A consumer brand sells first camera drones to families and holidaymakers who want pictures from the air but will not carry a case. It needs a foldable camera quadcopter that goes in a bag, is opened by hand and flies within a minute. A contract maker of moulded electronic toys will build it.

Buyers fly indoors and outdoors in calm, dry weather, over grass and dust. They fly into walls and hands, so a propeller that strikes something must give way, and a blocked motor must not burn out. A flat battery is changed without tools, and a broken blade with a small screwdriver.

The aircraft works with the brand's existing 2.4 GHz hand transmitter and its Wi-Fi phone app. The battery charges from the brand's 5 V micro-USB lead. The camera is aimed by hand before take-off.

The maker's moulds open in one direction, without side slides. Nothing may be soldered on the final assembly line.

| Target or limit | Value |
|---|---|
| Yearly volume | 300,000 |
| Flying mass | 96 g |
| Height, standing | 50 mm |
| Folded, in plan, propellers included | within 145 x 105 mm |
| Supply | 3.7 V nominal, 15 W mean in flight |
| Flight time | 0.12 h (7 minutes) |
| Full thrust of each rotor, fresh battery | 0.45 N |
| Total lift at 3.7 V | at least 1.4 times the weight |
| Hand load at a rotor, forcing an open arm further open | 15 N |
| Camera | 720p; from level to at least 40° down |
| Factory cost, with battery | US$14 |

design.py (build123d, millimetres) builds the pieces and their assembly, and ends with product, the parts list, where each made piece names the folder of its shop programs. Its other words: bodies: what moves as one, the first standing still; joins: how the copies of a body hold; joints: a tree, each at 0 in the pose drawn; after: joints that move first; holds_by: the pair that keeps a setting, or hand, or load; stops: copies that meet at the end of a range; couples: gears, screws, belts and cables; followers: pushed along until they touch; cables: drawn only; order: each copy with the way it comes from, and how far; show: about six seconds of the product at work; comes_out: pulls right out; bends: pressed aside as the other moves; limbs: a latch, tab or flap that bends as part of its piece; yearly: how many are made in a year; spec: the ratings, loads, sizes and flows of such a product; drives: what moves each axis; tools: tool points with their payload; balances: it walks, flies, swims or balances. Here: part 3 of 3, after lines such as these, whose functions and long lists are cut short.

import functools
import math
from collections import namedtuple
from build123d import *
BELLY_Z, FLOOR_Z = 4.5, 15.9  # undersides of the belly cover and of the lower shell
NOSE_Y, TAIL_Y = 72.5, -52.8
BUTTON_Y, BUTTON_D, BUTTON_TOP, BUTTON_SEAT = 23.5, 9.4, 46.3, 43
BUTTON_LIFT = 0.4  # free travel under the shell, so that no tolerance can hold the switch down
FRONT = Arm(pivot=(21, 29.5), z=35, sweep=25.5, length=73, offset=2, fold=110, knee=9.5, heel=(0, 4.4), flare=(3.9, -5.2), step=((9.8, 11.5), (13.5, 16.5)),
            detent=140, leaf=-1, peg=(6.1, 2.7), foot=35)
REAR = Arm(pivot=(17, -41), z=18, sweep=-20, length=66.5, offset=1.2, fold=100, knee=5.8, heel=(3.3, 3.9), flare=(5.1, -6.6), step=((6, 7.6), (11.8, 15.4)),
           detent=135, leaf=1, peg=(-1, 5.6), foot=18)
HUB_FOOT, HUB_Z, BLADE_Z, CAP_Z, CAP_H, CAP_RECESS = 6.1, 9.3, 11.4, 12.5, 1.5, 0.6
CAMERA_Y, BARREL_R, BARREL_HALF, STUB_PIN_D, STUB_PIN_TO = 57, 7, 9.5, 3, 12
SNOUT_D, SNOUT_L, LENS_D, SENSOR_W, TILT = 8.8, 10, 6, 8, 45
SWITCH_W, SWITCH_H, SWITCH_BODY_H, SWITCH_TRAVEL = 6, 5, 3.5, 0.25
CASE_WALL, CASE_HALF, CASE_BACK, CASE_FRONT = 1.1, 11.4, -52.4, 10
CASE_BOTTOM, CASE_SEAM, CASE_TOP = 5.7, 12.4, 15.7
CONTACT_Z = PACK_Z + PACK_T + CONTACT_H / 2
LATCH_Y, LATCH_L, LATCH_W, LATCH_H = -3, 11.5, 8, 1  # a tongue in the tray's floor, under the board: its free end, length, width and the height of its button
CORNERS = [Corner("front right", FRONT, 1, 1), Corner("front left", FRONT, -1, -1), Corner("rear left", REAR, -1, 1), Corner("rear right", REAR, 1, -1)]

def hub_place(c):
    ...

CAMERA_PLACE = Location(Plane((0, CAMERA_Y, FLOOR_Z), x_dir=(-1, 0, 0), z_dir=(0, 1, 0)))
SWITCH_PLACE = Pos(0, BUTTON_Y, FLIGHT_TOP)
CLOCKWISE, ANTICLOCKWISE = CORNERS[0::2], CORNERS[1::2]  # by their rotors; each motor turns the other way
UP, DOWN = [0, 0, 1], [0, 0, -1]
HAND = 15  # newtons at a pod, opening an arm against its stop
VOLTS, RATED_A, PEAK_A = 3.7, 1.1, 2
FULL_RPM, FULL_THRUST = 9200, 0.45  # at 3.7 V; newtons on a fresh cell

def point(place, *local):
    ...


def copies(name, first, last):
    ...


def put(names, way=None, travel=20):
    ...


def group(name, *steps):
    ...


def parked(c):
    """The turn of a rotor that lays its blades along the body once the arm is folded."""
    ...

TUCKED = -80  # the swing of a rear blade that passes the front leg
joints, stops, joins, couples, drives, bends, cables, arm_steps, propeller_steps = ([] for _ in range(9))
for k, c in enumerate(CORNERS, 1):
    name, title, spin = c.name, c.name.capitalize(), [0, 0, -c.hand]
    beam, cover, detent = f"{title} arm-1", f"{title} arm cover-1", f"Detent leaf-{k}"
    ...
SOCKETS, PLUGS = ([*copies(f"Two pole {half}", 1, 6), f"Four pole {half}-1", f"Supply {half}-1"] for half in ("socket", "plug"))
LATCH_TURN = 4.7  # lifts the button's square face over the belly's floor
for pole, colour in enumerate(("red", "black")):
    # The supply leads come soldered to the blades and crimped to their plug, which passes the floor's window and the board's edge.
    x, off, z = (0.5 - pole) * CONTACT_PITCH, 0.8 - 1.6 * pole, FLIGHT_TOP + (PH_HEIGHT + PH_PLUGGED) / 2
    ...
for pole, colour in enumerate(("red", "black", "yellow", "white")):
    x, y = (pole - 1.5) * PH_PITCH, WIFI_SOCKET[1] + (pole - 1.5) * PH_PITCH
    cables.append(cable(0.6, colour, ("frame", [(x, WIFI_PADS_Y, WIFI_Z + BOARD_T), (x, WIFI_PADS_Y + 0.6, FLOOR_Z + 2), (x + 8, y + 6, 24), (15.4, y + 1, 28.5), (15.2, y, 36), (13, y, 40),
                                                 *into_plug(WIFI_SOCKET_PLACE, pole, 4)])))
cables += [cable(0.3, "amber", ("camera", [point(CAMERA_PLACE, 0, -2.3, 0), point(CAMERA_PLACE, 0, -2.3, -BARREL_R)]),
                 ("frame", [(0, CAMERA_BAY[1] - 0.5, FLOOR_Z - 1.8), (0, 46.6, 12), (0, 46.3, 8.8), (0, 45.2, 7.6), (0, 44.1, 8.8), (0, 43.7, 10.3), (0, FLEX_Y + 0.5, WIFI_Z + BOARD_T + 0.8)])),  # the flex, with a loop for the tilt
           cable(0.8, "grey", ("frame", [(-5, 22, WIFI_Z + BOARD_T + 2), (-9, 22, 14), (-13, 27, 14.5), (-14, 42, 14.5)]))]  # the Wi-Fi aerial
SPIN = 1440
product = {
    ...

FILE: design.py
    "joints": [*joints,
               {"name": "camera tilt", "type": "hinge", "on": "frame", "moves": "camera", "at": [0, CAMERA_Y, FLOOR_Z], "axis": [-1, 0, 0], "range": [0, TILT],
                "holds_by": ["Friction ring-1", "Lower shell-1"]},
               {"name": "button press", "type": "slide", "on": "frame", "moves": "button", "at": [0, BUTTON_Y, BUTTON_SEAT], "axis": DOWN, "range": [-BUTTON_LIFT, SWITCH_TRAVEL],
                "holds_by": ["Switch plunger-1", "Switch body-1"]},
               {"name": "switch press", "type": "slide", "on": "frame", "moves": "plunger", "at": point(SWITCH_PLACE, 0, 0, SWITCH_H), "axis": DOWN, "range": [0, SWITCH_TRAVEL]},
               {"name": "battery slide", "type": "slide", "on": "frame", "moves": "battery", "at": [0, CASE_BACK / 2, CONTACT_Z], "axis": [0, -1, 0],
                "range": [0, CASE_FRONT - TAIL_Y], "comes_out": True, "after": {"battery latch": LATCH_TURN}, "holds_by": ["Battery tray-1", "Belly cover-1"]}],
    "stops": [*stops, {"joint": "camera tilt", "at": 0, "between": ["Camera back-1", "Belly cover-1"]}, {"joint": "camera tilt", "at": TILT, "between": ["Camera back-1", "Lower shell-1"]},
              {"joint": "button press", "at": -BUTTON_LIFT, "between": ["Power button-1", "Upper shell-1"]},
              {"joint": "button press", "at": SWITCH_TRAVEL, "between": ["Power button-1", "Switch plunger-1"]},
              {"joint": "switch press", "at": SWITCH_TRAVEL, "between": ["Switch plunger-1", "Switch body-1"]},
              {"joint": "battery slide", "at": 0, "between": ["Battery tray-1", "Battery plug-1"]}],
    "couples": couples,
    "drives": drives,
    "bends": bends,
    "limbs": [{"name": "battery latch", "of": "Battery tray-1", "at": [0, LATCH_Y + LATCH_L, CASE_BOTTOM + CASE_WALL / 2], "axis": [-1, 0, 0], "range": [0, LATCH_TURN],
               "box": [[-LATCH_W / 2 - 0.3, LATCH_Y - 0.3, CASE_BOTTOM - LATCH_H - 0.3], [LATCH_W / 2 + 0.3, LATCH_Y + LATCH_L - 0.1, CASE_BOTTOM + CASE_WALL + 0.3]]}],
    "followers": [{"joint": "switch press", "between": ["Switch plunger-1", "Power button-1"], "toward": -1}],
    "cables": cables,
    "order": [
        *arm_steps,
        group("camera", put("Camera front-1"), put("Camera module-1", [0, -1, 0], 12), put("Camera back-1", [0, -1, 0], 8),
              put("Friction ring-1", [1, 0, 0], 5), put("Friction ring-2", [-1, 0, 0], 5)),
        group("flight board", put("Flight board-1"), put(["Switch body-1", "Switch plunger-1"], UP, 8), put([*SOCKETS, "Receiver aerial-1", "Barometer foam-1"], UP, 8)),
        group("upper shell", put("Upper shell-1"), put("Power button-1", DOWN, 25), put("Light guide-1", DOWN, 25)),
        group("battery board", put("Battery board-1"), put("Battery socket-1", UP, 5)),
        group("battery", put("Battery tray-1"), put("@battery board", UP, 10), put("Cell-1", UP, 10), put("Cell pad-1", UP, 5), put("Battery lid-1", UP, 10)),
        put("Belly cover-1"), put(["Battery plug-1", "Wifi board-1"], UP, 15), put(copies("Short screw", 9, 10), UP, 15), put("@camera", UP, 15),
        put("Lower shell-1", UP), put(copies("Short screw", 11, 14), DOWN, 18),
        put(["Nose lens-1", "Tail lens-1", "Lamp board-1", "Lamp board-2"], UP, 25),
        # The rear leaves lie under the flight board's aerial and go in before it; the front ones, bent by their cams, reach over its edges and follow it.
        *(put(f"@{c.name} arm", UP, 45) for c in CORNERS), put(copies("Detent leaf", 3, 4), UP, 25),
        put("@flight board", UP), put(copies("Short screw", 15, 17), UP, 15), put(copies("Detent leaf", 1, 2), UP, 25), put(PLUGS, UP, 12),
        put("@upper shell", UP, 30), put(copies("Long screw", 1, 6), DOWN, 12),
        *propeller_steps,
        put("@battery", [0, -1, 0], 70)],
    "show": [{"move": {"button press": SWITCH_TRAVEL}, "seconds": 0.2}, {"move": {"button press": 0}, "seconds": 0.2},
             {"move": {"camera tilt": TILT, **{f"{c.name} spin": SPIN for c in CORNERS}}, "seconds": 2.4, "steady": True},
             {"move": {"camera tilt": 0, **{f"{c.name} spin": SPIN + 360 + parked(c) for c in CORNERS}}, "seconds": 0.6},
             *({"move": {f"{c.name} {joint}": turn for c in CORNERS if c.arm is REAR}, "seconds": seconds}
               for joint, turn, seconds in (("blade 1 swing", TUCKED, 0.4), ("fold", REAR.fold, 1), ("blade 1 swing", 0, 0.4))),
             {"move": {f"{c.name} fold": FRONT.fold for c in CORNERS if c.arm is FRONT}, "seconds": 1},
             {"move": {f"{c.name} {joint}": turn for c in CORNERS if c.arm is FRONT
                       for joint, turn in (("spin", SPIN + 275 + parked(c)), ("blade 1 swing", 75), ("blade 2 swing", -85))}, "seconds": 0.8}],
    "tools": [{"on": "Camera front-1", "at": point(CAMERA_PLACE, 0, 0, SNOUT_L), "payload_kg": 0}],
    "balances": True,
    "spec": {"grams": 96, "volts": VOLTS, "watts": 15, "run_hours": 0.12, "size": [None, None, 50],
             "loads": [load for k, c in enumerate(CORNERS, 1) if c in CLOCKWISE
                       for load in ({"on": f"Hub-{k}", "newtons": FULL_THRUST, "way": UP, "at": point(hub_place(c), 0, 0, HUB_Z)}, {"joint": f"{c.name} fold", "newtons": HAND})]},
}
